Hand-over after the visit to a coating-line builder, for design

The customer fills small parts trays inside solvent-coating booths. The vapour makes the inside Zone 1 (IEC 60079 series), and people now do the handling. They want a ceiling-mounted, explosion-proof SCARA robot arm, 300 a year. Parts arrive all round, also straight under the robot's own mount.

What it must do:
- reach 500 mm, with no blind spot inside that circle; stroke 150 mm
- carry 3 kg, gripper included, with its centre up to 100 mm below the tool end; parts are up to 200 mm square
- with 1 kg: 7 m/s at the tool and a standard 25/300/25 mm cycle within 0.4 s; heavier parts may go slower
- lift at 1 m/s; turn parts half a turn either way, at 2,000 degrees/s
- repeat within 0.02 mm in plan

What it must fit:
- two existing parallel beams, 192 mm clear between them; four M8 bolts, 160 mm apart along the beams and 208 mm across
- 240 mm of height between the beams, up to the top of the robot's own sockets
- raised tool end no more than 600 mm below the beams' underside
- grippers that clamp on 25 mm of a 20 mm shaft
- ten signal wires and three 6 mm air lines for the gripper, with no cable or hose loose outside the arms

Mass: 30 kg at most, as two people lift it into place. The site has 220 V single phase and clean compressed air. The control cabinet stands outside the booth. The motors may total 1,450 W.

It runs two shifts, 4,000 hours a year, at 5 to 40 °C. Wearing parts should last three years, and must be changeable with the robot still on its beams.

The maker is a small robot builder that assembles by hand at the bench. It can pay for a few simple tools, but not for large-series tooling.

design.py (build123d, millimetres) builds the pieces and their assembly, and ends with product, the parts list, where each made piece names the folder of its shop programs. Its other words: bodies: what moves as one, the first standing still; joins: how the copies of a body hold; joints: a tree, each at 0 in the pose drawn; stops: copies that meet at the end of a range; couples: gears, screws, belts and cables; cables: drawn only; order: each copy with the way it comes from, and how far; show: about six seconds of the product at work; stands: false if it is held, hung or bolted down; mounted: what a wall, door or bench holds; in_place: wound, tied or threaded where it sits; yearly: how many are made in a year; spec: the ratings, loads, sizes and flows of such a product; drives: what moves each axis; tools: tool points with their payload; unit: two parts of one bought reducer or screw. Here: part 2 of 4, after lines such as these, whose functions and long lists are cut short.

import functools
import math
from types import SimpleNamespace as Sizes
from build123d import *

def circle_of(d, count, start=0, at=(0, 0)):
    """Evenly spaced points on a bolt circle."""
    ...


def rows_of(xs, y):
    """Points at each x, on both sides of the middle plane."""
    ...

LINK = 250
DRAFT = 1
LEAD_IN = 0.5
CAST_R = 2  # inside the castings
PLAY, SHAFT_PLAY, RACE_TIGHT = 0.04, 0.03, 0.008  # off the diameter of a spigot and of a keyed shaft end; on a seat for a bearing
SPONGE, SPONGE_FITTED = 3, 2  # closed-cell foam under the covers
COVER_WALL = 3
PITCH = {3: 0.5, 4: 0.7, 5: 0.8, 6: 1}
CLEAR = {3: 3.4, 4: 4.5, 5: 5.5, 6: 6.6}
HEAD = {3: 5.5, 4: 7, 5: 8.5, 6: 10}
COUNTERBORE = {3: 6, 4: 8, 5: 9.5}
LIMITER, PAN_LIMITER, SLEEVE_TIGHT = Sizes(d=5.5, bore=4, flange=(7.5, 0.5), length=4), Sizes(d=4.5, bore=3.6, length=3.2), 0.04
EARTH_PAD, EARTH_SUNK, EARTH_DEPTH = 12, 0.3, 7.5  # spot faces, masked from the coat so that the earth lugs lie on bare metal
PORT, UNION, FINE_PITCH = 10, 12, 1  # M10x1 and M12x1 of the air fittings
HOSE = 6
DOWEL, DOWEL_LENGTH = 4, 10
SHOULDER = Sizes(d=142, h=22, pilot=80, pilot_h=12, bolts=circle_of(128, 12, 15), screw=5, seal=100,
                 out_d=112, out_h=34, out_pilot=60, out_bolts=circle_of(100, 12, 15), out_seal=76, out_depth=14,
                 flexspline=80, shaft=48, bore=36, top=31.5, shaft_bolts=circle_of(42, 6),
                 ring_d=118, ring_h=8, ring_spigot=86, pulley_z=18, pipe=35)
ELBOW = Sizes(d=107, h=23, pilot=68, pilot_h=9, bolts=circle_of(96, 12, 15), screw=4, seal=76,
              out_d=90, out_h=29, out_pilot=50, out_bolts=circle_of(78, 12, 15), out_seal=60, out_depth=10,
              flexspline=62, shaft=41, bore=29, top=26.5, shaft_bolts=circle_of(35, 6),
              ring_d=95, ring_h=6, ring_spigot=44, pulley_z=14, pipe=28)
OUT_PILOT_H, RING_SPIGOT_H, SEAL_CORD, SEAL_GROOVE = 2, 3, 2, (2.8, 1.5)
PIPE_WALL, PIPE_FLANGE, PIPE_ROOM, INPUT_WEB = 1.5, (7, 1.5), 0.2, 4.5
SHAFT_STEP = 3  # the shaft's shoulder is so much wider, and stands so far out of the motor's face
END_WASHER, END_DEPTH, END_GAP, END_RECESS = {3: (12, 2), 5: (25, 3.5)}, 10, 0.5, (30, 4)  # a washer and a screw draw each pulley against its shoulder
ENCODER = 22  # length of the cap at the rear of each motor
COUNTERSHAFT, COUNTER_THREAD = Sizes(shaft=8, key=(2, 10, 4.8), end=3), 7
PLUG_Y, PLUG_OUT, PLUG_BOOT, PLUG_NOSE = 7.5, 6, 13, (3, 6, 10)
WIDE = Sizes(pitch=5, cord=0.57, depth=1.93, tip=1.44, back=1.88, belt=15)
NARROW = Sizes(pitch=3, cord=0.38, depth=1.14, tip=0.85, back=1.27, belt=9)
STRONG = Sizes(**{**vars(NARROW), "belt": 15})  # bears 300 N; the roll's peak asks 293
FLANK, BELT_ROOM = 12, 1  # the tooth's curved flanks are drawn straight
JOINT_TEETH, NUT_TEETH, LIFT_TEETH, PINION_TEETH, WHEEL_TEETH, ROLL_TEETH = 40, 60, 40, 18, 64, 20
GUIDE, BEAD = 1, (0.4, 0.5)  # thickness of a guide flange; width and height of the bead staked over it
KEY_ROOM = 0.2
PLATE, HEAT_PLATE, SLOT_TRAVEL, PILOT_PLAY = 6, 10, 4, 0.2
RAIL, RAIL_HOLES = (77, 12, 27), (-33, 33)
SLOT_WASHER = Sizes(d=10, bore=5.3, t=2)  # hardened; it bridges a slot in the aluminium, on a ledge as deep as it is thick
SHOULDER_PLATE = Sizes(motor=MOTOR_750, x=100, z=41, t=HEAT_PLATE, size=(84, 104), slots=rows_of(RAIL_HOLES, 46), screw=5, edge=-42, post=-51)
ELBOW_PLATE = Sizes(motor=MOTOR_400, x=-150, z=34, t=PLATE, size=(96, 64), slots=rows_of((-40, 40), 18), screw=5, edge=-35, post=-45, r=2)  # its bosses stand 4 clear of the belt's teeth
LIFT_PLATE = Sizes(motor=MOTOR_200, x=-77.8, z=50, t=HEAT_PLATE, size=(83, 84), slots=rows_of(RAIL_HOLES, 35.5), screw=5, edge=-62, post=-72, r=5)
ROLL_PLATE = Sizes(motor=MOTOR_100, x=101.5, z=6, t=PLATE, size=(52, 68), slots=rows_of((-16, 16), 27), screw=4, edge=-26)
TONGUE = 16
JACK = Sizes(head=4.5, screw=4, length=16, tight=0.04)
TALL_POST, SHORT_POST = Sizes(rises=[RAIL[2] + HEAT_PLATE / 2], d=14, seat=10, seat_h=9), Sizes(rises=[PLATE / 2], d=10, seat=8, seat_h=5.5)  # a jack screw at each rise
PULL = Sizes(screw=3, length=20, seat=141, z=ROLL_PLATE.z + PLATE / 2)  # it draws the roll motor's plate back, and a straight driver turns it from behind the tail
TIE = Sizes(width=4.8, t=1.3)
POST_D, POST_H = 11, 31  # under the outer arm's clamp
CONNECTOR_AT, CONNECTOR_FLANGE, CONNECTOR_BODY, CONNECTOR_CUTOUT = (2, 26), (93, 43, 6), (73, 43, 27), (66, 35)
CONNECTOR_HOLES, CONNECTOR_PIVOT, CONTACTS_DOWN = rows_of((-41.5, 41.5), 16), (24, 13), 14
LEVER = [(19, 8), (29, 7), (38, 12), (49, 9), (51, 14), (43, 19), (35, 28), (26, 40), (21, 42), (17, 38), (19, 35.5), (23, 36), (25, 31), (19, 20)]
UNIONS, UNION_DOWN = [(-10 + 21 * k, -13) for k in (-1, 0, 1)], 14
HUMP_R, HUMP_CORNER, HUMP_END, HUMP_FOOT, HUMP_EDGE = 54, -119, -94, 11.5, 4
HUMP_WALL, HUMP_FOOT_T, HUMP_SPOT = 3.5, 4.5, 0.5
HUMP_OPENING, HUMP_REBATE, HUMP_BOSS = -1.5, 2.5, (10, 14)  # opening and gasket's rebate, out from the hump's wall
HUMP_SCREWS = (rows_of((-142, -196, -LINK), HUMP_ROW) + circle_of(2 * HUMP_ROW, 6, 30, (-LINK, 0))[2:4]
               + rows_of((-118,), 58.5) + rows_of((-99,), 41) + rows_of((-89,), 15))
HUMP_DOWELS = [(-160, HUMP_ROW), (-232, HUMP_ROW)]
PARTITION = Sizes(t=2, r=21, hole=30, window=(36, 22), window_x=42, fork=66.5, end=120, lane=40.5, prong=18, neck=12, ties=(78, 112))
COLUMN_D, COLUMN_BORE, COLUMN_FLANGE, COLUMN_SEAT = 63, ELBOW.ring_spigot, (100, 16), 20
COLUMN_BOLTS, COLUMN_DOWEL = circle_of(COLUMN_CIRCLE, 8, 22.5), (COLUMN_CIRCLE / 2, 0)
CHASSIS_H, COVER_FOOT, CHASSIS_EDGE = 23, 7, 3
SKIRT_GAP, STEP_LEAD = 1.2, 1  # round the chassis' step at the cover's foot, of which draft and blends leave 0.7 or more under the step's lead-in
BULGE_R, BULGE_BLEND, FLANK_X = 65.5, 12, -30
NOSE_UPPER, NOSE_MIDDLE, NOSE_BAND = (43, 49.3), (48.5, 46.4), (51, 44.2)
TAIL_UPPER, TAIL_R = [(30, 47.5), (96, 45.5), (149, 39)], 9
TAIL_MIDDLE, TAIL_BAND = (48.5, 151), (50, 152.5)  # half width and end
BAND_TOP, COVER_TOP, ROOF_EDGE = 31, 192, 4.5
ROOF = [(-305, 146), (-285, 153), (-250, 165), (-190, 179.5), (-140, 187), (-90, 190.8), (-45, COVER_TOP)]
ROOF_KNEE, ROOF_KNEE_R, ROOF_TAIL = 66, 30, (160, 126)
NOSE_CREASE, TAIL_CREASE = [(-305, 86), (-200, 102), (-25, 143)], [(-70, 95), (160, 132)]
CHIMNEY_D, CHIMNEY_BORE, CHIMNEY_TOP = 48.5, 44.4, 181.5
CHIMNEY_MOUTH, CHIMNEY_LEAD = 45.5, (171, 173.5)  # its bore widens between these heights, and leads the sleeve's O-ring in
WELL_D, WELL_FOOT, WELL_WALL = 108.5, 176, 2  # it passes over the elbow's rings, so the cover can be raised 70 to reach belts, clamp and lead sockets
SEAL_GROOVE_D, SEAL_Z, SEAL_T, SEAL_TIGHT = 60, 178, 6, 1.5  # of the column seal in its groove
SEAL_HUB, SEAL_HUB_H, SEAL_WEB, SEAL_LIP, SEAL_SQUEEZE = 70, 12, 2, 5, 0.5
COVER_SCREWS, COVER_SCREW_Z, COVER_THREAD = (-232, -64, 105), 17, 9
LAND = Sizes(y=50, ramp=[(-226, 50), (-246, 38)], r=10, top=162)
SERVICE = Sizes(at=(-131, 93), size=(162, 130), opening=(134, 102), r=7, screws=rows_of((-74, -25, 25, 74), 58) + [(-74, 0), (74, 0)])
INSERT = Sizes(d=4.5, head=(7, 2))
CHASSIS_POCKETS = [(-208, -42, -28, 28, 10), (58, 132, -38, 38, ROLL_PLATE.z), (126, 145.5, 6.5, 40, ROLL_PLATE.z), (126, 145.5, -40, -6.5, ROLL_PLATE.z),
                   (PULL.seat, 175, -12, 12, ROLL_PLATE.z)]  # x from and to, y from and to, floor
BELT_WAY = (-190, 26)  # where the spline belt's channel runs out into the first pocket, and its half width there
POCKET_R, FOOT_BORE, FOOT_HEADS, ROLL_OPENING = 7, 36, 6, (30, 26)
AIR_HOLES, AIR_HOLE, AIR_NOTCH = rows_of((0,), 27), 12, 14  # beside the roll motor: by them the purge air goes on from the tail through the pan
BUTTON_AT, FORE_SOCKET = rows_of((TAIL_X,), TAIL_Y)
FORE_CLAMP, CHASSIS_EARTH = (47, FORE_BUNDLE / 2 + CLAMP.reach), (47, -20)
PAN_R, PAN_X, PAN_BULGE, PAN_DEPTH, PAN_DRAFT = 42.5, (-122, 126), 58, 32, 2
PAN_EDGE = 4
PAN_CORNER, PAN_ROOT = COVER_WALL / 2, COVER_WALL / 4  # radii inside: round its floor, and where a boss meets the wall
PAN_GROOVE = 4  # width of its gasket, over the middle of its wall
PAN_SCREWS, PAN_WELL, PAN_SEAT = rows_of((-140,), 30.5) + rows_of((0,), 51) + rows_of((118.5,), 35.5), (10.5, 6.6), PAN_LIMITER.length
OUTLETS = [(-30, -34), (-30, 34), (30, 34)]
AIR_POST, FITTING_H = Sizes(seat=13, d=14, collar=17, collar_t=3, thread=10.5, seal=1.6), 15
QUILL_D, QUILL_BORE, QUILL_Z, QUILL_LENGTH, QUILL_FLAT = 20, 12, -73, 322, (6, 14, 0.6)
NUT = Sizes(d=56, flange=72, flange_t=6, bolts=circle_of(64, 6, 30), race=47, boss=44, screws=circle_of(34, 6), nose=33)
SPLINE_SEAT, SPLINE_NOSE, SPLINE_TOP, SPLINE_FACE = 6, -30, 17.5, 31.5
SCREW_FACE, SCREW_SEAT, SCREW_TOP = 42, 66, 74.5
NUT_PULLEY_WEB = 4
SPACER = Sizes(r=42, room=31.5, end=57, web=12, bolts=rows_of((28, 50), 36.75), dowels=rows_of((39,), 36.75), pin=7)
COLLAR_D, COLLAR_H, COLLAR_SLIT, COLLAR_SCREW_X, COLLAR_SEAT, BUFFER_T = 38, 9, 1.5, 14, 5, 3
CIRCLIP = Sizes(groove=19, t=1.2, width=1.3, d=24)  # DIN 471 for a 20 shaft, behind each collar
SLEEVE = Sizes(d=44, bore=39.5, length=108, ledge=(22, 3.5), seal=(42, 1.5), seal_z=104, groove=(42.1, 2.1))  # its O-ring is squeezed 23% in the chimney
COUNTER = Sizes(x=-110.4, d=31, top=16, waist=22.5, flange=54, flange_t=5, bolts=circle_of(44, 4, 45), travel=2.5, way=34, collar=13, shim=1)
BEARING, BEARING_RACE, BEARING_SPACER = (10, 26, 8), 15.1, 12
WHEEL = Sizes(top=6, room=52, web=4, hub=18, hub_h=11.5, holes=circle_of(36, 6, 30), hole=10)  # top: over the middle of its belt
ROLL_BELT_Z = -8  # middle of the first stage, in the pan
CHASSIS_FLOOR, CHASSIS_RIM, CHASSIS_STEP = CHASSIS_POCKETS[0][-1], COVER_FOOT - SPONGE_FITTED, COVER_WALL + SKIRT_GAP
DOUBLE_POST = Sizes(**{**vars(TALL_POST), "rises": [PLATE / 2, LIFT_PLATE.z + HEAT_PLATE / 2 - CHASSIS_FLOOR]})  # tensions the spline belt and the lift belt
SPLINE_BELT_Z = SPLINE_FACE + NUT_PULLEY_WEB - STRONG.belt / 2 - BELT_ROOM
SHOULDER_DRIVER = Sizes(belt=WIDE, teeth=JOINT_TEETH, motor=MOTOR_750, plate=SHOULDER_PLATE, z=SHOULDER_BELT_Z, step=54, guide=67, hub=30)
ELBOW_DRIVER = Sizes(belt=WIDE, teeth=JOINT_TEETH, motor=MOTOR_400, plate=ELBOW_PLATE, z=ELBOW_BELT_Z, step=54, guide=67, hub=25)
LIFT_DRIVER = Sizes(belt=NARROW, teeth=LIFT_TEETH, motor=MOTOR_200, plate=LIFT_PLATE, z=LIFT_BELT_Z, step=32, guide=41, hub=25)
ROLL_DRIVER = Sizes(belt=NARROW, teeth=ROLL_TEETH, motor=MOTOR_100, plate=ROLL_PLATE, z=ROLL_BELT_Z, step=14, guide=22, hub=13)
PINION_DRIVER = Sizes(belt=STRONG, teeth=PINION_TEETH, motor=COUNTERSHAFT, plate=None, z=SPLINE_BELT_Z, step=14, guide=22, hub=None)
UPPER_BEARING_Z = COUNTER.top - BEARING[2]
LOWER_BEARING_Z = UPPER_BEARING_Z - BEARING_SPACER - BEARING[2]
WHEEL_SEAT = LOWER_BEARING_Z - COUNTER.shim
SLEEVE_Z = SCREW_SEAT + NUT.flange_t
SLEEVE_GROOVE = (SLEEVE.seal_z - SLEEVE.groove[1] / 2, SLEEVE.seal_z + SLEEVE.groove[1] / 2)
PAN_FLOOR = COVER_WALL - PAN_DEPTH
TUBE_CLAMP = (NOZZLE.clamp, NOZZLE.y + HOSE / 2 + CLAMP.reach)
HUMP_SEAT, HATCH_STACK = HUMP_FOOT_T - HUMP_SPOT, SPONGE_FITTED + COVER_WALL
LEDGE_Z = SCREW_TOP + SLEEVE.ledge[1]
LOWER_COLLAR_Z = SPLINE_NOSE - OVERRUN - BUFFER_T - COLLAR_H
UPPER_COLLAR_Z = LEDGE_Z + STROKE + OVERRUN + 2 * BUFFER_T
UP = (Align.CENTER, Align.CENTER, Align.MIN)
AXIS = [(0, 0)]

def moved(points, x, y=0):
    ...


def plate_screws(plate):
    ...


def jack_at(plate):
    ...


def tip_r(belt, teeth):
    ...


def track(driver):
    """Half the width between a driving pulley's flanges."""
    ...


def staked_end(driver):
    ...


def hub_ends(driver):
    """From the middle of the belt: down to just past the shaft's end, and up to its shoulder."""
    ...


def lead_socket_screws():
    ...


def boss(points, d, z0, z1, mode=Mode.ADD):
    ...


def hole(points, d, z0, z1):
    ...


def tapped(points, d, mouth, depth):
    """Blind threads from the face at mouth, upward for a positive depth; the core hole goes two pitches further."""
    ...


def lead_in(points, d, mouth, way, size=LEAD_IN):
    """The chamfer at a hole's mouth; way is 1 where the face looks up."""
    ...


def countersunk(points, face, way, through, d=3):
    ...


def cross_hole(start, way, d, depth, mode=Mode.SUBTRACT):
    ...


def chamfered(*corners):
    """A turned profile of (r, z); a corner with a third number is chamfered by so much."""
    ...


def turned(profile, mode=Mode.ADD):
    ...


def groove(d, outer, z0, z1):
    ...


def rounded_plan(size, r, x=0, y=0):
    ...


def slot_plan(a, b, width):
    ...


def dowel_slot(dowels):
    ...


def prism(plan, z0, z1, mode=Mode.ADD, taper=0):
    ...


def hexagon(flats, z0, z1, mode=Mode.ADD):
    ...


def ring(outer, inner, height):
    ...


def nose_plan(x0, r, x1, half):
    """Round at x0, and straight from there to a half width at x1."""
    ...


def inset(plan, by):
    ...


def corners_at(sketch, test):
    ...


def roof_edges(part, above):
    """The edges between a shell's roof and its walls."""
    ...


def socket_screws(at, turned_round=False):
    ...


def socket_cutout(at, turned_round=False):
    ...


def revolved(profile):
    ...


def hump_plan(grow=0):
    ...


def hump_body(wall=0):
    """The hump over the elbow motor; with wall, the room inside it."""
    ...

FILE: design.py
@functools.cache
def hump_outside():
    with BuildPart() as part:
        prism(hump_plan(HUMP_FOOT), 0, HUMP_FOOT_T, taper=3)
        fillet(part.edges().group_by(Axis.Z)[-1], 1)
        add(hump_body())
        fillet([e for e in part.edges().filter_by_position(Axis.Z, HUMP_FOOT_T - 0.01, HUMP_FOOT_T + 0.01)
                if hump_plan(1).faces()[0].is_inside((*tuple(e @ 0.5)[:2], 0))], CAST_R)
    return part.part


def make_hump_cover():
    with BuildPart() as part:
        add(hump_outside())
        add(hump_body(HUMP_WALL), mode=Mode.SUBTRACT)
        hole(HUMP_SCREWS, CLEAR[4], 0, HUMP_FOOT_T)
        hole(HUMP_SCREWS, COUNTERBORE[4], HUMP_SEAT, HUMP_FOOT_T + CAST_R)
        hole(HUMP_DOWELS[:1], DOWEL, 0, HUMP_FOOT_T)
        prism(dowel_slot(HUMP_DOWELS), 0, HUMP_FOOT_T, Mode.SUBTRACT)
    return part.part


def make_hump_gasket():
    with BuildPart() as part:
        prism(hump_plan(HUMP_REBATE), 0, SPONGE)
        prism(hump_plan(HUMP_OPENING), 0, SPONGE, Mode.SUBTRACT)
    return part.part


def make_belt_partition():
    """About the elbow's axis. It roofs the belt, and carries half the harness on a prong each side of the motor"""
    p, screws = PARTITION, moved(plate_screws(ELBOW_PLATE)[:2], LINK)
    half, inner = p.lane + p.prong / 2, p.lane - p.prong / 2
    with BuildPart() as part:
        with BuildSketch() as plan:
            add(nose_plan(0, p.r, screws[0][0], half))
            Polygon((screws[0][0], -half), (p.end, -half), (p.end, -inner), (p.fork, -inner), (p.fork, inner), (p.end, inner), (p.end, half), (screws[0][0], half), align=None)
            fillet(corners_at(plan, lambda x, y: x > screws[0][0] - 1), 3)
            with Locations(*[point for side in (-1, 1) for point in rows_of(p.ties, p.lane + side * (p.neck / 2 + 4))]):  # notches for the ties
                RectangleRounded(TIE.width + 2, 8, 0.8, mode=Mode.SUBTRACT)
        extrude(amount=p.t)
        hole(AXIS, p.hole, 0, p.t)
        hole(screws, CLEAR[5], 0, p.t)
        prism(rounded_plan(p.window, 5, p.window_x), 0, p.t, Mode.SUBTRACT)  # for the tension post and a key in its screw
    return part.part


# ================================================================ outer arm
def upper_plan():
    with BuildSketch() as plan:
        add(nose_plan(-LINK, NOSE_UPPER[0], FLANK_X, NOSE_UPPER[1]))
        Circle(BULGE_R)
        Polygon(*[(x, -y) for x, y in TAIL_UPPER], *TAIL_UPPER[::-1], align=None)
        fillet(corners_at(plan, lambda x, y: abs(x) < 60), BULGE_BLEND)
        fillet(corners_at(plan, lambda x, y: abs(x - TAIL_UPPER[1][0]) < 1), 30)
        fillet(corners_at(plan, lambda x, y: x > TAIL_UPPER[2][0] - 1), TAIL_R)
    return plan.sketch


def tail_plan(half, end):
    with BuildSketch() as plan:
        Circle(BULGE_R - 1)
        Polygon((0, -half), (end, -half), (end, half), (0, half), align=None)
        fillet(corners_at(plan, lambda x, y: 0 < x < 60), BULGE_BLEND + 3)
        fillet(corners_at(plan, lambda x, y: x > end - 1), TAIL_R)
    return plan.sketch


def land_plan():
    with BuildSketch() as plan:
        Polygon((LAND.ramp[1][0], 0), (FLANK_X, 0), (FLANK_X, LAND.y), *LAND.ramp, align=None)
        fillet(corners_at(plan, lambda x, y: math.dist((x, y), LAND.ramp[0]) < 1), LAND.r)
    return plan.sketch


def tier(plan, crease, wall, edge):
    """One of the cover's lower tiers: its plan, drafted, up to a crease seen from the side."""
    line = [(x, z - wall) for x, z in crease]
    with BuildPart() as part:
        prism(inset(plan, wall), COVER_FOOT, max(z for x, z in crease) + 1, taper=DRAFT)
        with BuildSketch(Plane.XZ):
            with BuildLine():
                ThreePointArc(*line) if len(line) == 3 else Line(*line)
                Polyline(line[-1], (line[-1][0], 0), (line[0][0], 0), line[0])
            make_face()
        extrude(amount=BULGE_R + 5, both=True, mode=Mode.INTERSECT)
        if not wall:
            fillet([e for e in roof_edges(part, COVER_FOOT + 1) if abs(e.center().X - FLANK_X) > 3 or e.geom_type != GeomType.LINE], edge)
    return part.part


@functools.cache
def cover_body(wall=0):
    """The outer cover without its chimney and well; with wall, the room inside it."""
    roof = [(x, z - wall) for x, z in ROOF]
    knee, tail = (ROOF_KNEE - wall / 3, COVER_TOP - wall), (ROOF_TAIL[0] - wall / 3, ROOF_TAIL[1] - wall)
    band = [(ROOF[0][0], BAND_TOP), (ROOF_TAIL[0], BAND_TOP)]
    with BuildPart() as part:
        prism(inset(upper_plan(), wall), COVER_FOOT, COVER_TOP + 2, taper=DRAFT)
        with BuildSketch(Plane.XZ):
            with BuildLine():
                Spline(*roof, tangents=[(1, 0.36), (1, 0)])
                FilletPolyline(roof[-1], knee, tail, radius=ROOF_KNEE_R - wall)
                Polyline(tail, (tail[0], 0), (roof[0][0], 0), roof[0])
            make_face()
        extrude(amount=BULGE_R + 5, both=True, mode=Mode.INTERSECT)
        fillet(roof_edges(part, 100), ROOF_EDGE - wall)
        add(tier(nose_plan(-LINK, NOSE_MIDDLE[0], FLANK_X, NOSE_MIDDLE[1]), NOSE_CREASE, wall, 3))
        add(tier(tail_plan(*TAIL_MIDDLE), TAIL_CREASE, wall, 2))
        add(tier(nose_plan(-LINK, NOSE_BAND[0], FLANK_X, NOSE_BAND[1]), band, wall, 1.5))
        add(tier(tail_plan(*TAIL_BAND), band, wall, 1.2))
        add(tier(land_plan(), [(x, LAND.top) for x, z in band], wall, 2))
    return part.part


def drafted_round(x, d, z0, z1, draft, mode):
    """A cone that is d across at z0 and widens by draft toward z1."""
    wide = d / 2 + abs(z1 - z0) * math.tan(math.radians(draft))
    with Locations((x, 0, min(z0, z1))):
        Cone(*((d / 2, wide) if z0 < z1 else (wide, d / 2)), abs(z1 - z0), align=UP, mode=mode)


@functools.cache
def cover_outside():
    with BuildPart() as part:
        add(cover_body())
        drafted_round(-LINK, CHIMNEY_D, CHIMNEY_TOP, ROOF[0][1], DRAFT, Mode.ADD)
        drafted_round(0, WELL_D, WELL_FOOT, COVER_TOP + 1, DRAFT, Mode.SUBTRACT)
    return part.part


@functools.cache
def cover_room():
    with BuildPart() as part:
        add(cover_body(COVER_WALL))
        drafted_round(-LINK, CHIMNEY_BORE, CHIMNEY_TOP, ROOF[0][1], DRAFT, Mode.ADD)
        drafted_round(-LINK, CHIMNEY_MOUTH, CHIMNEY_LEAD[0], ROOF[0][1], DRAFT, Mode.ADD)
        with Locations((-LINK, 0, CHIMNEY_LEAD[0])):
            Cone(CHIMNEY_MOUTH / 2, CHIMNEY_BORE / 2, CHIMNEY_LEAD[1] - CHIMNEY_LEAD[0], align=UP)
        drafted_round(0, WELL_D + 2 * WELL_WALL, WELL_FOOT, COVER_TOP, DRAFT, Mode.SUBTRACT)
    return part.part


def flank(nose, x):
    """Half width of a tier of the cover's nose at x, and the angle at which it widens there."""
    lean = math.atan2(nose[1], FLANK_X + LINK) - math.asin(nose[0] / math.hypot(FLANK_X + LINK, nose[1]))
    return nose[1] + (x - FLANK_X) * math.tan(lean), lean


def cover_screws():
    """Where each screw of the cover enters the chassis, and the way in."""
    near = [flank(NOSE_BAND, COVER_SCREWS[0]), flank(NOSE_UPPER, COVER_SCREWS[1]), (TAIL_BAND[0], 0)]
    screws = []
    for side, walls in ((-1, near), (1, [near[0], (LAND.y, 0), near[2]])):
        for x, (half, lean) in zip(COVER_SCREWS, walls):
            way = Vector(math.sin(lean), -side * math.cos(lean), 0)
            screws.append((Vector(x, side * half, COVER_SCREW_Z) + way * CHASSIS_STEP, way))
    return screws


SLOPE = math.tan(math.radians(DRAFT))
HATCH_WALL = Plane((SERVICE.at[0], LAND.y - SLOPE * (SERVICE.at[1] - COVER_FOOT), SERVICE.at[1]), x_dir=(1, 0, 0), z_dir=(0, 1, SLOPE))


def hatch_opening(reach):
    """Straight out from the middle plane."""
    with BuildPart() as part:
        extrude(Plane.XZ * rounded_plan(SERVICE.opening, SERVICE.r, *SERVICE.at), amount=-reach)
    return part.part


def make_outer_cover():
    with BuildPart() as part:
        add(cover_outside())
        add(cover_room(), mode=Mode.SUBTRACT)
        add(hatch_opening(BULGE_R), mode=Mode.SUBTRACT)
        for point, way in cover_screws():
            cross_hole(point, -way, LIMITER.d, CHASSIS_STEP)
        for at in SERVICE.screws:
            cross_hole(HATCH_WALL.from_local_coords(at), -HATCH_WALL.z_dir, INSERT.d, COVER_WALL)
    return part.part


def make_service_hatch():
    with BuildPart() as part:
        prism(rounded_plan(SERVICE.size, SERVICE.r), 0, COVER_WALL)
        hole(SERVICE.screws, LIMITER.d, 0, COVER_WALL)
    return part.part


def make_hatch_gasket():
    with BuildPart() as part:
        prism(rounded_plan(SERVICE.size, SERVICE.r), 0, SPONGE)
        prism(rounded_plan(SERVICE.opening, SERVICE.r), 0, SPONGE, Mode.SUBTRACT)
        hole(SERVICE.screws, LIMITER.d + 0.5, 0, SPONGE)
    return part.part


LIP_R = WELL_D / 2 + SEAL_SQUEEZE
SEAL_BACK = [(LIP_R, 0), (LIP_R, 0.5), (LIP_R - SEAL_LIP, SEAL_T)]


def make_column_seal():
    """Its thin lip hangs outward and down: it leads the cover on, and the purge pressure lays it on the well. The long hub and tapered web carry that pressure."""
    bore, foot, under = (SEAL_GROOVE_D - SEAL_TIGHT) / 2, SEAL_T - SEAL_HUB_H, SEAL_T - SEAL_WEB
    return revolved([*SEAL_BACK, (bore, SEAL_T), (bore, foot), (SEAL_HUB / 2, foot), (SEAL_HUB / 2, 0), (LIP_R - SEAL_LIP, under), (LIP_R - 1.2, 0)])


def chassis_plan(by=0):
    waist = [(x, max(flank(nose, x)[0] for nose in (NOSE_BAND, NOSE_MIDDLE, NOSE_UPPER))) for x in (-133, -106, FLANK_X)]
    with BuildSketch() as plan:
        add(nose_plan(-LINK, NOSE_BAND[0], *waist[0]))
        Polygon(*[(x, -y) for x, y in waist], *waist[::-1], align=None)
        add(land_plan())
        Circle(BULGE_R)
        Polygon((0, -TAIL_BAND[0]), (TAIL_BAND[1], -TAIL_BAND[0]), (TAIL_BAND[1], TAIL_BAND[0]), (0, TAIL_BAND[0]), align=None)
        fillet(corners_at(plan, lambda x, y: abs(x) < 60), BULGE_BLEND - 3 - by)
        fillet(corners_at(plan, lambda x, y: LAND.ramp[0][0] < x < -90), 30)
        fillet(corners_at(plan, lambda x, y: x > TAIL_BAND[1] - 1), TAIL_R)
    return inset(plan.sketch, by)


def pocket_plan(x0, x1, y0, y1):
    return rounded_plan((x1 - x0, y1 - y0), POCKET_R, (x0 + x1) / 2, (y0 + y1) / 2)


def belt_way():
    return nose_plan(-LINK, SPACER.room, *BELT_WAY)


def make_chassis():
    quill = [(-LINK, 0)]
    with BuildPart() as part:
        prism(chassis_plan(), 0, CHASSIS_RIM)
        chamfer(part.edges().group_by(Axis.Z)[0], CHASSIS_EDGE)
        prism(chassis_plan(CHASSIS_STEP), CHASSIS_RIM, CHASSIS_H)
        chamfer(part.edges().group_by(Axis.Z)[-1], STEP_LEAD)
        for *sides, floor in CHASSIS_POCKETS:
            prism(pocket_plan(*sides), floor, CHASSIS_H, Mode.SUBTRACT)
        prism(belt_way(), SPLINE_TOP, CHASSIS_H, Mode.SUBTRACT)
        # seat of the column
        hole(AXIS, COLUMN_D, COLUMN_SEAT, CHASSIS_H)
        lead_in(AXIS, COLUMN_D, CHASSIS_H, 1)
        hole(AXIS, FOOT_BORE, 0, CHASSIS_H)
        lead_in(AXIS, FOOT_BORE, 0, -1, 1)
        hole(COLUMN_BOLTS, CLEAR[5], 0, COLUMN_SEAT)
        hole(COLUMN_BOLTS, COUNTERBORE[5], 0, FOOT_HEADS)
        hole([COLUMN_DOWEL], DOWEL, COLUMN_SEAT, COLUMN_SEAT - 5)
        # seat of the spline nut and the spacer
        hole(quill, NUT.d, 0, CHASSIS_H)
        hole(quill, NUT.flange + 1, 0, SPLINE_SEAT)
        lead_in(quill, NUT.d, SPLINE_SEAT, -1)
        tapped(moved(NUT.bolts, -LINK), 4, SPLINE_SEAT, 8)
        tapped(moved(SPACER.bolts, -LINK), 5, CHASSIS_H, -13.5)
        hole(moved(SPACER.dowels, -LINK), DOWEL, CHASSIS_H, CHASSIS_H - 5)
        # countershaft and motors
        hole([(COUNTER.x, 0)], COUNTER.way, 0, CHASSIS_FLOOR)
        hole(moved(COUNTER.bolts, COUNTER.x), 4, 0, CHASSIS_FLOOR)
        tapped(plate_screws(LIFT_PLATE), 5, CHASSIS_H, -9.5)  # the rails' seats are masked from the coat
        hole(jack_at(LIFT_PLATE), DOUBLE_POST.seat, 0, CHASSIS_FLOOR)
        prism(rounded_plan(ROLL_OPENING, 10, ROLL_PLATE.x), 0, ROLL_PLATE.z, Mode.SUBTRACT)
        hole(plate_screws(ROLL_PLATE), 4, 0, ROLL_PLATE.z)
        hole(moved(AIR_HOLES, ROLL_PLATE.x), AIR_HOLE, 0, ROLL_PLATE.z)
        cross_hole((PULL.seat, 0, PULL.z), (-1, 0, 0), CLEAR[PULL.screw], PULL.length)
        # the harness and all that it ends on
        tapped([FORE_CLAMP], 5, CHASSIS_H, -13.5)
        tapped(lead_socket_screws(), 3, CHASSIS_H, -7)
        hole([CHASSIS_EARTH], EARTH_PAD, CHASSIS_H - EARTH_SUNK, CHASSIS_H)
        tapped([CHASSIS_EARTH], 4, CHASSIS_H, -9.5)
        hole(OUTLETS, AIR_POST.seat, 0, CHASSIS_H)
        hole([BUTTON_AT], UNION, 0, ROLL_PLATE.z)
        prism(socket_cutout(FORE_SOCKET, True), 0, ROLL_PLATE.z, Mode.SUBTRACT)
        hole(socket_screws(FORE_SOCKET, True), 3, 0, ROLL_PLATE.z)
        # pan and cover
        prism(pan_seat(), 0, SPONGE_FITTED, Mode.SUBTRACT)
        tapped(PAN_SCREWS, 3, 0, 7.5)
        for point, way in cover_screws():
            cross_hole(point, way, 3, COVER_THREAD)
            cross_hole(point, way, 3 - PITCH[3], COVER_THREAD + 3 * PITCH[3])
    return part.part


def make_cover_gasket():
    with BuildPart() as part:
        prism(chassis_plan(), 0, SPONGE)
        prism(chassis_plan(CHASSIS_STEP), 0, SPONGE, Mode.SUBTRACT)
    return part.part


def pan_plan(by=0):
    with BuildSketch() as plan:
        add(nose_plan(PAN_X[0], PAN_R, PAN_X[1], PAN_R))
        Circle(PAN_BULGE)
        fillet(corners_at(plan, lambda x, y: abs(x) < 60), 20)
        fillet(corners_at(plan, lambda x, y: x > PAN_X[1] - 1), TAIL_R)
    return inset(plan.sketch, by)


def pan_seat():
    return pan_plan((COVER_WALL - PAN_GROOVE) / 2) - pan_plan((COVER_WALL + PAN_GROOVE) / 2)


@functools.cache
def pan_body(wall=0):
    """The pan under the chassis, z as on the chassis; with wall, the room inside it."""
    with BuildPart() as part:
        prism(pan_plan(wall), 0, wall - PAN_DEPTH, taper=PAN_DRAFT)
        if wall:
            roots = []
            for x, y in PAN_SCREWS:  # each screw's boss runs out into the wall
                aside, lean = 5 * (x > PAN_X[1] - 15), math.degrees(math.atan(max(0, PAN_X[0] - x) / y))
                plan = rounded_plan((PAN_WELL[0] + 1 + 2 * aside, PAN_WELL[0] + 11), PAN_WELL[0] / 2 + 0.4, aside, math.copysign(5, y))
                prism(Location((x, y), lean) * plan, -PAN_DEPTH, 0, Mode.SUBTRACT, DRAFT)
                roots += [e @ 0.5 for e in part.edges(Select.NEW) if abs((e % 0.5).Z) > 0.9]
            fillet(part.edges().group_by(Axis.Z)[0], PAN_CORNER)
            fillet([part.edges().sort_by_distance(point)[0] for point in roots], PAN_ROOT)
        else:
            fillet(part.edges().group_by(Axis.Z)[0], PAN_EDGE)
            with Locations(*[(x, y, -PAN_DEPTH) for x, y in PAN_SCREWS]):
                Cone(PAN_WELL[1] / 2 + 0.5, PAN_WELL[1] / 2, PAN_DEPTH - PAN_SEAT, align=UP, mode=Mode.SUBTRACT)
    return part.part


@functools.cache
def pan_openings():
    with BuildPart() as part:
        boss(PAN_SCREWS, PAN_LIMITER.d, -PAN_SEAT, 0)
        boss(OUTLETS, AIR_POST.seat + 0.6, -PAN_DEPTH, PAN_FLOOR)
    return part.part


def make_pan():
    with BuildPart() as part:
        add(pan_body())
        add(pan_body(COVER_WALL), mode=Mode.SUBTRACT)
        add(pan_openings(), mode=Mode.SUBTRACT)
    return part.part


def make_pan_gasket():
    with BuildPart() as part:
        prism(pan_seat(), 0, SPONGE)
    return part.part


AIR_POST_END = -PAN_DEPTH


def air_post_profile():
    """z as on the chassis. Its collar lays an O-ring on the pan's floor, which that presses on the outlet's washer. It is left bare, and earths the pan."""
    p, bore, seat, under = AIR_POST, (PORT - FINE_PITCH) / 2, (AIR_POST.seat + JACK.tight) / 2, PAN_FLOOR + AIR_POST.seal
    return chamfered((bore, CHASSIS_H), (seat, CHASSIS_H, LEAD_IN), (seat, 0), (p.d / 2, 0), (p.d / 2, under + p.collar_t), (p.collar / 2, under + p.collar_t),
                     (p.collar / 2, under), (p.seat / 2, under), (p.seat / 2, AIR_POST_END, 0.3), (bore, AIR_POST_END))


def make_air_post():
    with BuildPart() as part:
        turned(air_post_profile())
        hole(AXIS, PORT, CHASSIS_H - AIR_POST.thread, CHASSIS_H)
        hole(AXIS, PORT, AIR_POST_END, AIR_POST_END + AIR_POST.thread)
    return part.part


def spacer_plan(r, end):
    return nose_plan(0, r, end, r)


def make_nut_spacer():  # about the quill, open toward the belts
    height = SCREW_SEAT - CHASSIS_H
    with BuildPart() as part:
        with BuildSketch() as plan:
            add(spacer_plan(SPACER.r, SPACER.end))
            fillet(corners_at(plan, lambda x, y: x > SPACER.end - 1), 3)
        extrude(amount=height)
        prism(spacer_plan(SPACER.room, SPACER.end), 0, height - SPACER.web, Mode.SUBTRACT)
        hole(AXIS, NUT.d, height - SPACER.web, height)
        lead_in(AXIS, NUT.d, height, 1)
        tapped(NUT.bolts, 4, height, -8)
        hole(SPACER.bolts, CLEAR[5], 0, height)
        hole(SPACER.dowels[:1], DOWEL, 0, SPACER.pin)
        prism(dowel_slot(SPACER.dowels), 0, SPACER.pin, Mode.SUBTRACT)
        hole([TUBE_CLAMP], 5, height - SPACER.web, height)
    return part.part


COLLAR_PROFILE = chamfered((QUILL_D / 2, COLLAR_H, LEAD_IN), (COLLAR_D / 2, COLLAR_H, 1), (COLLAR_D / 2, 0, 1), (QUILL_D / 2, 0, LEAD_IN))


def make_stop_collar():
    start, along = Vector(COLLAR_SCREW_X, 0, COLLAR_H / 2), Vector(0, 1, 0)
    with BuildPart() as part:
        turned(COLLAR_PROFILE)
        with Locations((COLLAR_SCREW_X, 0, 0)):
            Box(COLLAR_D / 2, COLLAR_SLIT, COLLAR_H, align=UP, mode=Mode.SUBTRACT)
        cross_hole(start, -along, 3, COLLAR_D / 2)
        cross_hole(start, along, CLEAR[3], COLLAR_D / 2)
        cross_hole(start + along * COLLAR_SEAT, along, COUNTERBORE[3], COLLAR_D / 2)
    return part.part


def make_buffer():
    return ring(NUT.nose, QUILL_D + 1, BUFFER_T)

SLEEVE_PROFILE = chamfered((SLEEVE.bore / 2, SLEEVE.length, LEAD_IN), (SLEEVE.d / 2, SLEEVE.length, LEAD_IN), (SLEEVE.d / 2, 0), (SLEEVE.bore / 2, 0, LEAD_IN),
                           (SLEEVE.bore / 2, SCREW_TOP - SLEEVE_Z), (SLEEVE.ledge[0] / 2, SCREW_TOP - SLEEVE_Z), (SLEEVE.ledge[0] / 2, LEDGE_Z - SLEEVE_Z), (SLEEVE.bore / 2, LEDGE_Z - SLEEVE_Z))


def make_quill_sleeve():
    """Shuts the upper collar's well off from the purged room. Its ledge is the lower stop: it doesn't turn, so the screw nut can't jam on it"""
    with BuildPart() as part:
        turned(SLEEVE_PROFILE)
        groove(SLEEVE.groove[0], SLEEVE.d, *SLEEVE_GROOVE)
    return part.part


COUNTER_PROFILE = chamfered((BEARING[1] / 2, COUNTER.top, LEAD_IN), (COUNTER.d / 2, COUNTER.top, 0.3), (COUNTER.d / 2, CHASSIS_FLOOR + COUNTER.flange_t),
                            (COUNTER.flange / 2, CHASSIS_FLOOR + COUNTER.flange_t, LEAD_IN), (COUNTER.flange / 2, CHASSIS_FLOOR, LEAD_IN), (COUNTER.d / 2, CHASSIS_FLOOR),
                            (COUNTER.d / 2, LOWER_BEARING_Z, LEAD_IN), (BEARING[1] / 2, LOWER_BEARING_Z, LEAD_IN), (BEARING[1] / 2, UPPER_BEARING_Z - BEARING_SPACER),
                            (COUNTER.waist / 2, UPPER_BEARING_Z - BEARING_SPACER), (COUNTER.waist / 2, UPPER_BEARING_Z), (BEARING[1] / 2, UPPER_BEARING_Z))


def counter_slots():
    return [slot_plan((x - COUNTER.travel / 2, y), (x + COUNTER.travel / 2, y), CLEAR[4]) for x, y in COUNTER.bolts]


def make_counter_housing():  # a jack screw pushes it along its slots to tension the spline belt
    with BuildPart() as part:
        turned(COUNTER_PROFILE)
        for slot in counter_slots():
            prism(slot, CHASSIS_FLOOR, COUNTER.top, Mode.SUBTRACT)
    return part.part


BEARING_SPACER_PROFILE = chamfered((BEARING[0] / 2 + 0.05, BEARING_SPACER), (COUNTER.collar / 2, BEARING_SPACER, 0.3), (COUNTER.collar / 2, 0, 0.3), (BEARING[0] / 2 + 0.05, 0))


def make_bearing_spacer():  # between the inner rings
    return revolved(BEARING_SPACER_PROFILE)


PINION_SEAT, PINION_TOP = [SPLINE_BELT_Z + z for z in hub_ends(PINION_DRIVER)]
WHEEL_END = WHEEL_SEAT - WHEEL.hub_h
COUNTER_ENDS, COUNTER_KEYS = (WHEEL_END + END_GAP, PINION_TOP - END_GAP), ((WHEEL_SEAT + WHEEL_END + END_GAP) / 2, SPLINE_BELT_Z)
END_R, SEAT_R = (COUNTERSHAFT.shaft - SHAFT_PLAY) / 2, (BEARING[0] + RACE_TIGHT) / 2
COUNTERSHAFT_PROFILE = chamfered((0, COUNTER_ENDS[1]), (END_R, COUNTER_ENDS[1], 0.3), (END_R, PINION_SEAT), (COUNTER.collar / 2, PINION_SEAT), (COUNTER.collar / 2, COUNTER.top),
                                 (SEAT_R, COUNTER.top), (SEAT_R, LOWER_BEARING_Z + END_GAP, LEAD_IN), (END_R, LOWER_BEARING_Z + END_GAP), (END_R, COUNTER_ENDS[0], 0.3), (0, COUNTER_ENDS[0]))


def key_shape(width, length, top, z, mode=Mode.ADD):
    """A parallel key on the +x side of a shaft, as high as it is wide."""
    with BuildSketch(Plane.YZ.offset(top - width)) as outline:
        with Locations((0, z)):
            SlotOverall(length, width, rotation=90)
    extrude(outline.sketch, amount=width, mode=mode)


def make_countershaft():
    with BuildPart() as part:
        turned(COUNTERSHAFT_PROFILE)
        for z in COUNTER_KEYS:
            key_shape(*COUNTERSHAFT.key, z, Mode.SUBTRACT)
        for z, way in zip(COUNTER_ENDS, (1, -1)):
            tapped(AXIS, COUNTERSHAFT.end, z, way * COUNTER_THREAD)
    return part.part


# ================================================================ belt drives
def tooth_form(belt, over):
    """A belt's tooth, pointing to -x from its land and run on over it: where its round tip ends, and where its flank does."""
    lean = math.radians(FLANK)
    x, y = belt.tip * (1 - math.sin(lean)) - belt.depth, belt.tip * math.cos(lean)
    return (x, y), (over, y + (over - x) * math.tan(lean))


def tooth(belt):
    (x, y), (over, half) = tooth_form(belt, 0.1)
    with BuildSketch() as plan:
        with BuildLine():
            ThreePointArc((x, y), (-belt.depth, 0), (x, -y))
            Polyline((x, -y), (over, -half), (over, half), (x, y))
        make_face()
    return plan.sketch


def cut_teeth(belt, teeth, z0, z1):
    """The grooves of a timing pulley."""
    form = tooth(belt)
    with BuildSketch() as grooves:
        with PolarLocations(tip_r(belt, teeth), teeth):
            add(form)
    prism(grooves.sketch, z0, z1, Mode.SUBTRACT)


def keyway_in(motor, z0, z1):
    with Locations((0, 0, z0)):
        Box(motor.key[2] + KEY_ROOM, motor.key[0], z1 - z0, align=(Align.MIN, Align.CENTER, Align.MIN), mode=Mode.SUBTRACT)


def driver_profile(driver):
    """About the middle of the belt, with a step for a guide flange at each end, and a hub where the shaft is longer."""
    bore, step, tip, face, end = driver.motor.shaft / 2, driver.step / 2, tip_r(driver.belt, driver.teeth), track(driver), staked_end(driver)
    halves = [[(bore, z, 0.3), *([(driver.hub / 2, z), (driver.hub / 2, way * end)] if abs(z) > end else []), (step, way * end), (step, way * face), (tip, way * face)]
              for z, way in zip(hub_ends(driver), (-1, 1))]
    return chamfered(*halves[1], *halves[0][::-1])


def motor_pulley(driver, staked=True):
    end, step = staked_end(driver), driver.step / 2
    with BuildPart() as part:
        turned(driver_profile(driver))
        keyway_in(driver.motor, *hub_ends(driver))
        for way in (-1, 1) if staked else ():  # the bead over each guide flange, and the dent that its metal comes from
            turned([(step + r, way * z) for r, z in ((0, end), (BEAD[0], end), (BEAD[0], end - BEAD[1]), (0, end - BEAD[1]))])
            turned([(step - r, way * z) for r, z in ((0.1, end), (0.1 + BEAD[0], end), (0.1 + BEAD[0], end - BEAD[1]), (0.1, end - BEAD[1]))], Mode.SUBTRACT)
        cut_teeth(driver.belt, driver.teeth, -track(driver), track(driver))
    return part.part


def make_shoulder_motor_pulley():
    return motor_pulley(SHOULDER_DRIVER)


def make_elbow_motor_pulley():
    return motor_pulley(ELBOW_DRIVER)


def make_lift_motor_pulley():
    return motor_pulley(LIFT_DRIVER)


def make_roll_motor_pulley():
    return motor_pulley(ROLL_DRIVER)


def make_counter_pinion():
    return motor_pulley(PINION_DRIVER)


def make_large_guide():
    return ring(SHOULDER_DRIVER.guide, SHOULDER_DRIVER.step + 0.1, GUIDE)


def make_lift_guide():
    return ring(LIFT_DRIVER.guide, LIFT_DRIVER.step + 0.1, GUIDE)


def make_small_guide():
    return ring(ROLL_DRIVER.guide, ROLL_DRIVER.step + 0.1, GUIDE)


def cup_profile(tip, seat, bore, web, height):
    """A pulley that caps a hollow shaft; z from the shaft's end face."""
    return chamfered((bore / 2, web, 0.3), (tip, web, 0.3), (tip, web - height, 0.3), (seat / 2, web - height, LEAD_IN), (seat / 2, 0), (bore / 2, 0))


def input_profile(unit):
    return cup_profile(tip_r(WIDE, JOINT_TEETH), unit.shaft, unit.bore, INPUT_WEB, unit.top + INPUT_WEB - unit.pulley_z)


def input_pulley(unit):
    with BuildPart() as part:
        turned(input_profile(unit))
        hole(unit.shaft_bolts, CLEAR[3], 0, INPUT_WEB)
        cut_teeth(WIDE, JOINT_TEETH, unit.pulley_z - unit.top, INPUT_WEB)
    return part.part


def make_shoulder_input_pulley():
    return input_pulley(SHOULDER)


def make_elbow_input_pulley():
    return input_pulley(ELBOW)


def nut_pulley_profile(belt):
    return cup_profile(tip_r(belt, NUT_TEETH), NUT.boss, QUILL_D + 3, NUT_PULLEY_WEB, belt.belt + 2 * BELT_ROOM)


def nut_pulley(belt):
    with BuildPart() as part:
        turned(nut_pulley_profile(belt))
        countersunk(NUT.screws, NUT_PULLEY_WEB, 1, NUT_PULLEY_WEB)
        cut_teeth(belt, NUT_TEETH, NUT_PULLEY_WEB - belt.belt - 2 * BELT_ROOM, NUT_PULLEY_WEB)
    return part.part


def make_nut_pulley():
    return nut_pulley(NARROW)


def make_spline_pulley():
    return nut_pulley(STRONG)


WHEEL_TOP, WHEEL_R = ROLL_BELT_Z + WHEEL.top - WHEEL_SEAT, tip_r(NARROW, WHEEL_TEETH)
WHEEL_PROFILE = chamfered((COUNTERSHAFT.shaft / 2, 0, 0.3), (WHEEL.room / 2, 0), (WHEEL.room / 2, WHEEL_TOP, 0.3), (WHEEL_R, WHEEL_TOP, 0.3), (WHEEL_R, -WHEEL.web),
                          (WHEEL.hub / 2, -WHEEL.web), (WHEEL.hub / 2, -WHEEL.hub_h, LEAD_IN), (COUNTERSHAFT.shaft / 2, -WHEEL.hub_h, 0.3))


def make_counter_wheel():
    """A cup round the lower bearing; z from its floor."""
    with BuildPart() as part:
        turned(WHEEL_PROFILE)
        keyway_in(COUNTERSHAFT, -WHEEL.hub_h, 0)
        hole(WHEEL.holes, WHEEL.hole, -WHEEL.web, 0)
        cut_teeth(NARROW, WHEEL_TEETH, -WHEEL.web, WHEEL_TOP)
    return part.part


def plate_plan(plate):
    """About the motor's axis. A jack screw pushes on the edge that faces the driven pulley."""
    half = plate.size[0] / 2
    with BuildSketch() as plan:
        RectangleRounded(*plate.size, 4)
        if plate.edge != -half:
            with Locations(((plate.edge - half) / 2, 0)):
                Rectangle(abs(plate.edge + half), TONGUE, mode=Mode.ADD if plate.edge < -half else Mode.SUBTRACT)
            fillet(corners_at(plan, lambda x, y: x < 0 and abs(abs(y) - TONGUE / 2) < 0.1), plate.r)
    return plan.sketch


def plate_slots(plate):
    return [slot_plan((x - SLOT_TRAVEL / 2, y), (x + SLOT_TRAVEL / 2, y), CLEAR[plate.screw]) for x, y in plate.slots]


def motor_plate(plate):
    with BuildPart() as part:
        prism(plate_plan(plate), 0, plate.t)
        hole(AXIS, plate.motor.pilot + PILOT_PLAY, 0, plate.t)
        for slot in plate_slots(plate):
            prism(slot, 0, plate.t, Mode.SUBTRACT)
        hole(plate.motor.bolts, plate.motor.screw, 0, plate.t)
    return part.part


def ledged_plate(plate):
    """A ledge on each side of the motor takes the washers of the slots."""
    with BuildPart() as part:
        add(motor_plate(plate))
        with Locations(*[(x, y, plate.t - SLOT_WASHER.t) for x, y in rows_of((0,), (plate.size[1] + plate.motor.square) / 4)]):
            Box(plate.size[0], (plate.size[1] - plate.motor.square) / 2, SLOT_WASHER.t, align=UP, mode=Mode.SUBTRACT)
    return part.part


def make_shoulder_motor_plate():
    return ledged_plate(SHOULDER_PLATE)


def make_elbow_motor_plate():
    return motor_plate(ELBOW_PLATE)


def make_lift_motor_plate():
    return ledged_plate(LIFT_PLATE)


def make_roll_motor_plate():
    with BuildPart() as part:
        add(motor_plate(ROLL_PLATE))
        for x, y in AIR_HOLES:
            prism(slot_plan((x, y), (x, 2 * y), AIR_NOTCH), 0, PLATE, Mode.SUBTRACT)
        cross_hole((0, 0, PLATE / 2), (1, 0, 0), PULL.screw, ROLL_PLATE.size[0] / 2)
    return part.part


def make_motor_rail():
    with BuildPart() as part:
        Box(*RAIL, align=UP)
        hole([(x, 0) for x in RAIL_HOLES], CLEAR[5], 0, RAIL[2])
    return part.part


POST_PROFILE = chamfered((CLEAR[5] / 2, POST_H), (POST_D / 2, POST_H, 0.3), (POST_D / 2, 0, 0.3), (CLEAR[5] / 2, 0))


def make_clamp_post():
    return revolved(POST_PROFILE)


def jack_profile(post):
    seat, top = (post.seat + JACK.tight) / 2, post.rises[-1] + JACK.head
    return chamfered((0, top), (post.d / 2, top, LEAD_IN), (post.d / 2, 0), (seat, 0), (seat, -post.seat_h, LEAD_IN), (0, -post.seat_h))


def tension_post(post):
    with BuildPart() as part:
        turned(jack_profile(post))
        for rise in post.rises:
            cross_hole((-post.d / 2, 0, rise), (1, 0, 0), JACK.screw, post.d)
    return part.part


def make_tall_tension_post():
    return tension_post(TALL_POST)


def make_short_tension_post():
    return tension_post(SHORT_POST)


def make_double_tension_post():
    return tension_post(DOUBLE_POST)


def seal_groove(bore, face, way):
    r, half = (bore + SEAL_CORD) / 2, SEAL_GROOVE[0] / 2
    return [(r - half, face), (r - half, face - way * SEAL_GROOVE[1]), (r + half, face - way * SEAL_GROOVE[1]), (r + half, face)]


ROLLER, ROLLER_Z = 3.5, -11  # half the diagonal of a roller's section, and its height


def roller_race(unit, side, play=0):
    """A vee of the crossed roller bearing: side is 1 in the housing and -1 in the output."""
    r = unit.out_d / 2 + play
    return [(r, ROLLER_Z - ROLLER), (r + side * ROLLER, ROLLER_Z), (r, ROLLER_Z + ROLLER)]


def cross_rollers(unit):
    return revolved(roller_race(unit, 1) + [(unit.out_d / 2 - ROLLER + 0.04, ROLLER_Z)])


def flexspline(unit):
    """The thin hat, held by its brim; its teeth are left off"""
    flex, brim = unit.flexspline / 2, unit.out_d / 2
    return revolved([(flex - 1, -4), (brim, -4), (brim, -4.4), (flex, -4.4), (flex, 6 - unit.out_h), (flex - 1, 6 - unit.out_h)])


def unit_housing(unit, tapped_holes):
    """Outer ring of the output bearing, and input cover."""
    shaft, pilot = unit.shaft / 2 + 0.04, (unit.pilot - PLAY) / 2
    with BuildPart() as part:
        turned(chamfered((shaft, unit.pilot_h), (pilot, unit.pilot_h, 1), (pilot, 0), *seal_groove(unit.seal, 0, 1), (unit.d / 2, 0, LEAD_IN), (unit.d / 2, -unit.h, 1),
                         (unit.out_d / 2 + 0.04, -unit.h), *roller_race(unit, 1, 0.04), (unit.out_d / 2 + 0.04, -4), (shaft, -4)))
        if tapped_holes:
            hole(unit.bolts, unit.screw, 0, -10.5)
        else:
            hole(unit.bolts, CLEAR[unit.screw], 0, -unit.h)
            hole(unit.bolts, COUNTERBORE[unit.screw], UNIT_HEADS - unit.h, -unit.h)
    return part.part


def unit_output(unit):
    """Inner ring of the output bearing, ring gear and output cover."""
    shaft, gear, pilot, face = unit.shaft / 2 + 0.04, unit.flexspline / 2 + 0.2, (unit.out_pilot - PLAY) / 2, -unit.out_h
    with BuildPart() as part:
        turned(chamfered((unit.bore / 2, face - OUT_PILOT_H), (pilot, face - OUT_PILOT_H, LEAD_IN), (pilot, face), *seal_groove(unit.out_seal, face, -1), (unit.out_d / 2, face, LEAD_IN),
                         *roller_race(unit, -1), (unit.out_d / 2, -4.5), (gear, -4.5), (gear, face + 5), (shaft, face + 5), (shaft, face + 0.5), (unit.bore / 2, face + 0.5)))
        hole(unit.out_bolts, unit.screw, face, face + unit.out_depth)
    return part.part


def wave_generator(unit):
    shaft, cam, foot = unit.shaft / 2, unit.flexspline / 2 - 1.1, 1 - unit.out_h
    with BuildPart() as part:
        turned(chamfered((unit.bore / 2, unit.top), (shaft - PLAY / 2, unit.top, LEAD_IN), (shaft - PLAY / 2, unit.pulley_z - 1), (shaft, unit.pulley_z - 1), (shaft, foot + 16),
                         (cam, foot + 16), (cam, foot + 6), (shaft, foot + 6), (shaft, foot), (unit.bore / 2, foot)))
        hole(unit.shaft_bolts, 3, unit.top, unit.top - 7)
    return part.part


UNIT_HEADS = 5.5


def plug_places(motor, roll):
    """Power and encoder plug on the motor's +x face; roll turns their cable outlets from straight down."""
    return [Location((motor.square / 2, y, z), (roll, 0, 0)) for y, z in ((-PLUG_Y, stator_end(motor) + (12 if motor.brake else -12)), (PLUG_Y, motor.length - 12))]


def make_motor_plug(under=0):
    with BuildPart() as part:
        with BuildSketch(Plane.YZ):
            RectangleRounded(14, 18, 2)
        extrude(amount=2 * PLUG_OUT)
        with BuildSketch(Plane.YZ):
            Trapezoid(PLUG_NOSE[2] - under, PLUG_NOSE[1] - under, 78, rotation=90)
        extrude(amount=-PLUG_NOSE[0])
        boss([(PLUG_OUT, 0)], 9, 0, -PLUG_BOOT)
    return part.part


def motor_stage(motor, roll, z0, z1):
    """A length of the motor's case, with the sockets that lie in it."""
    side, relief = motor.square, HEAD[motor.screw] / 2 + 1
    with BuildPart() as part:
        with BuildSketch() as body:
            Rectangle(side, side)
            with Locations(*[(x + math.copysign(side / 2 - relief, x), y + math.copysign(side / 2 - relief, y)) for x, y in motor.bolts]):
                RectangleRounded(side, side, relief, mode=Mode.SUBTRACT)
        prism(body.sketch, z0, z1)
        hole(AXIS, motor.shaft + 0.06, 0, motor.length - 8)
        for place in plug_places(motor, roll):
            add(place * make_motor_plug(PLAY), mode=Mode.SUBTRACT)
    return part.part


def stator_end(motor):
    return motor.length - ENCODER - motor.brake


def motor_case(motor, roll):
    with BuildPart() as part:
        prism(rounded_plan((motor.square, motor.square), motor.square / 12), 0, motor.flange)
        add(motor_stage(motor, roll, motor.flange, stator_end(motor)))
        boss(AXIS, motor.pilot, 0, -2.5)
        hole(motor.bolts, CLEAR[motor.screw], 0, motor.flange)
        hole(AXIS, motor.shaft + SHAFT_STEP + 0.06, -2.5, 13)
        hole(AXIS, 0.55 * motor.square + 1, 13, stator_end(motor) - 9)
    return part.part


def encoder(motor, roll):
    return motor_stage(motor, roll, motor.length - ENCODER, motor.length)


def brake(motor, roll):
    return motor_stage(motor, roll, stator_end(motor), motor.length - ENCODER)


def motor_rotor(motor):
    shaft, step, core = (motor.shaft - SHAFT_PLAY) / 2, (motor.shaft + SHAFT_STEP) / 2, 0.275 * motor.square
    with BuildPart() as part:
        turned(chamfered((0, -motor.reach), (shaft, -motor.reach, LEAD_IN), (shaft, -SHAFT_STEP), (step, -SHAFT_STEP), (step, 14), (core, 14), (core, stator_end(motor) - 10),
                         (shaft, stator_end(motor) - 10), (shaft, motor.length - 9), (0, motor.length - 9)))
        key_shape(*motor.key, motor.key[1] / 2 + 2 - motor.reach)
        hole(AXIS, motor.end, -motor.reach, END_DEPTH - motor.reach)
    return part.part


@functools.cache
def end_washer(screw):
    d, t = END_WASHER[screw]
    with BuildPart() as part:
        boss(AXIS, d, 0, t)
        countersunk(AXIS, t, 1, t, screw)
    return part.part


def belt_loop(belt, teeth, driven_teeth, span):
    """Round a driver at the origin and a driven pulley at -span. The teeth that lie in the pulleys' grooves are left off"""
    radii, form = (tip_r(belt, teeth), tip_r(belt, driven_teeth)), tooth(belt)
    lean = math.asin((radii[1] - radii[0]) / span)
    sine, cosine = math.sin(lean), math.cos(lean)
    first, last = [math.sqrt(2 * r * belt.depth) + belt.pitch / 2 for r in radii]
    along = [first + k * belt.pitch for k in range(int((span * cosine - first - last) / belt.pitch) + 1)]
    with BuildPart() as part:
        with BuildSketch(Plane.XY.offset(-belt.belt / 2)):
            for grow, mode in ((belt.back, Mode.ADD), (0, Mode.SUBTRACT)):
                small, large = [r + grow for r in radii]
                near, far = (small * sine, small * cosine), (large * sine - span, large * cosine)
                with BuildLine():
                    ThreePointArc(near, (small, 0), (near[0], -near[1]))
                    Line((near[0], -near[1]), (far[0], -far[1]))
                    ThreePointArc((far[0], -far[1]), (-span - large, 0), far)
                    Line(far, near)
                make_face(mode=mode)
            with Locations(*[Location((small * sine - s * cosine, side * (small * cosine + s * sine)), side * (90 - math.degrees(lean))) for s in along for side in (-1, 1)]):
                add(form)
        extrude(amount=belt.belt)
    return part.part


SPLINE_GROOVES, GROOVE_D = circle_of(QUILL_D + 1.6, 2, 20), 3


def make_quill():
    with BuildPart() as part:
        turned(chamfered((QUILL_BORE / 2, 0, LEAD_IN), (QUILL_D / 2, 0, 1), (QUILL_D / 2, QUILL_LENGTH, LEAD_IN), (QUILL_BORE / 2, QUILL_LENGTH, LEAD_IN)))
        hole(SPLINE_GROOVES, GROOVE_D, LOWER_COLLAR_Z - QUILL_Z, QUILL_LENGTH)  # the helical groove is left off
        for z in (LOWER_COLLAR_Z - CIRCLIP.width, UPPER_COLLAR_Z + COLLAR_H):
            groove(CIRCLIP.groove, QUILL_D, z - QUILL_Z, z - QUILL_Z + CIRCLIP.width)
        with Locations((QUILL_D - QUILL_FLAT[2], 0, QUILL_FLAT[0])):  # flat for the tool's set screw
            Box(QUILL_D, QUILL_D, QUILL_FLAT[1], align=UP, mode=Mode.SUBTRACT)
    return part.part


def nut_races(heights, play=0):
    return [(NUT.race / 2 + out + play, z + up) for z in heights for out, up in ((0, -2), (2, 0), (0, 2))]


SPLINE_FOOT, SCREW_FOOT = SPLINE_SEAT - NUT.flange_t, SCREW_FACE + 8
SPLINE_RACES, SCREW_RACES = (SPLINE_FOOT + 4, SPLINE_TOP - 4), (SCREW_FOOT + 5, SCREW_FOOT + 15)


def make_spline_nut_housing():
    bore, r = NUT.race / 2 + 0.04, (NUT.d - PLAY) / 2
    with BuildPart() as part:
        turned(chamfered((bore, SPLINE_FOOT), *nut_races(SPLINE_RACES, 0.04), (bore, SPLINE_TOP), (r, SPLINE_TOP, LEAD_IN), (r, SPLINE_SEAT),
                         (NUT.flange / 2, SPLINE_SEAT), (NUT.flange / 2, SPLINE_FOOT, LEAD_IN)))
        hole(NUT.bolts, CLEAR[4], SPLINE_FOOT, SPLINE_SEAT)
    return part.part


def make_spline_nut():
    r = (NUT.boss - PLAY) / 2
    with BuildPart() as part:
        turned(chamfered((QUILL_D / 2 + 0.03, SPLINE_NOSE), (NUT.nose / 2, SPLINE_NOSE, LEAD_IN), (NUT.nose / 2, SPLINE_FOOT), (NUT.race / 2, SPLINE_FOOT), *nut_races(SPLINE_RACES),
                         (NUT.race / 2, SPLINE_TOP), (r, SPLINE_TOP), (r, SPLINE_FACE, LEAD_IN), (QUILL_D / 2 + 0.03, SPLINE_FACE)))
        boss(SPLINE_GROOVES, GROOVE_D - 0.06, SPLINE_NOSE + 4, SPLINE_FACE - 4)  # the rows of balls
        hole(NUT.screws, 3, SPLINE_FACE, SPLINE_FACE - 8)
    return part.part


def make_screw_nut_housing():
    bore, top, r, spigot = NUT.race / 2 + 0.04, SCREW_SEAT + NUT.flange_t, (NUT.d - PLAY) / 2, SLEEVE.bore / 2 - 0.05
    with BuildPart() as part:
        turned(chamfered((bore, SCREW_FOOT), *nut_races(SCREW_RACES, 0.04), (bore, top - 2), (18, top - 2), (18, SCREW_TOP),
                         (spigot, SCREW_TOP, LEAD_IN), (spigot, top), (NUT.flange / 2, top, LEAD_IN), (NUT.flange / 2, SCREW_SEAT), (r, SCREW_SEAT), (r, SCREW_FOOT, LEAD_IN)))
        hole(NUT.bolts, CLEAR[4], SCREW_SEAT, top)
    return part.part


def make_screw_nut():
    top, r = SCREW_SEAT + NUT.flange_t - 2.5, (NUT.boss - PLAY) / 2
    with BuildPart() as part:
        turned(chamfered((QUILL_D / 2 + 0.03, SCREW_FACE), (r, SCREW_FACE, LEAD_IN), (r, SCREW_FOOT), (NUT.race / 2, SCREW_FOOT), *nut_races(SCREW_RACES),
                         (NUT.race / 2, top), (17.5, top), (17.5, SCREW_TOP - 1), (QUILL_D / 2 + 0.03, SCREW_TOP - 1)))
        hole(NUT.screws, 3, SCREW_FACE, SCREW_FACE + 8)
    return part.part


def make_main_connector():  # its flange gasket is drawn as part of the flange
    with BuildPart() as part:
        prism(rounded_plan(CONNECTOR_FLANGE[:2], 4), 0, CONNECTOR_FLANGE[2])
        prism(rounded_plan(CONNECTOR_BODY[:2], 4), 0, CONNECTOR_BODY[2])
        prism(rounded_plan(CONNECTOR_CUTOUT, 2), 0, CONNECTOR_BODY[2], Mode.SUBTRACT)
        hole(CONNECTOR_HOLES, CLEAR[4], 0, CONNECTOR_FLANGE[2])
        for x, y in rows_of((-CONNECTOR_PIVOT[0], CONNECTOR_PIVOT[0]), CONNECTOR_BODY[1] / 2 - 1):
            cross_hole((x, y, CONNECTOR_PIVOT[1]), (0, y, 0), 5, 6, Mode.ADD)
    return part.part


def make_connector_insert():
    with BuildPart() as part:
        prism(rounded_plan(CONNECTOR_CUTOUT, 2), 1, CONNECTOR_BODY[2] - 6)
        prism(rounded_plan((CONNECTOR_CUTOUT[0] - 4, CONNECTOR_CUTOUT[1] - 4), 2), -CONTACTS_DOWN, 1)
        with Locations((0, 0, CONNECTOR_BODY[2] - 6)):
            with GridLocations(7.5, 4.8, 7, 6):
                Box(1.6, 1.6, 5, align=UP)
    return part.part


def make_connector_lever():
    half = CONNECTOR_BODY[1] / 2 + 1
    with BuildPart() as part:
        with BuildSketch(Plane.XZ) as cheek:
            Polygon(*LEVER, align=None)
            fillet(cheek.vertices(), 1.5)
            with Locations(CONNECTOR_PIVOT):
                Circle(2.5, mode=Mode.SUBTRACT)
        extrude(amount=half + 2.5, both=True)
        with BuildSketch(Plane.XZ):
            with Locations((45.5, 0)):
                Rectangle(60, 100, align=(Align.MAX, Align.CENTER))
        extrude(amount=half, both=True, mode=Mode.SUBTRACT)
    return part.part


def make_air_union():
    with BuildPart() as part:
        turned(chamfered((HOSE / 2, 15), (5.5, 15), (5.5, 13), (7.4, 13, 1), (7.4, 0), (UNION / 2, 0), (UNION / 2, -8), (5.3, -8), (5.3, -UNION_DOWN), (HOSE / 2, -UNION_DOWN),
                         (HOSE / 2, -2), (2, -2), (2, 2), (HOSE / 2, 2)))
        hexagon(15, 0, 6)
        hole(AXIS, 4, 0, 6)
        hole(AXIS, HOSE, 2, 6)
    return part.part


def make_purge_inlet():
    """The cabinet's tube goes in at its top, and the purge tube at its foot."""
    return revolved(chamfered((4, 4), (8, 4, 1), (8, 0), (UNION / 2, 0), (UNION / 2, -10), (5.3, -10), (5.3, -UNION_DOWN), (HOSE / 2, -UNION_DOWN),
                              (HOSE / 2, -7), (2, -7), (2, -6), (4, -6)))
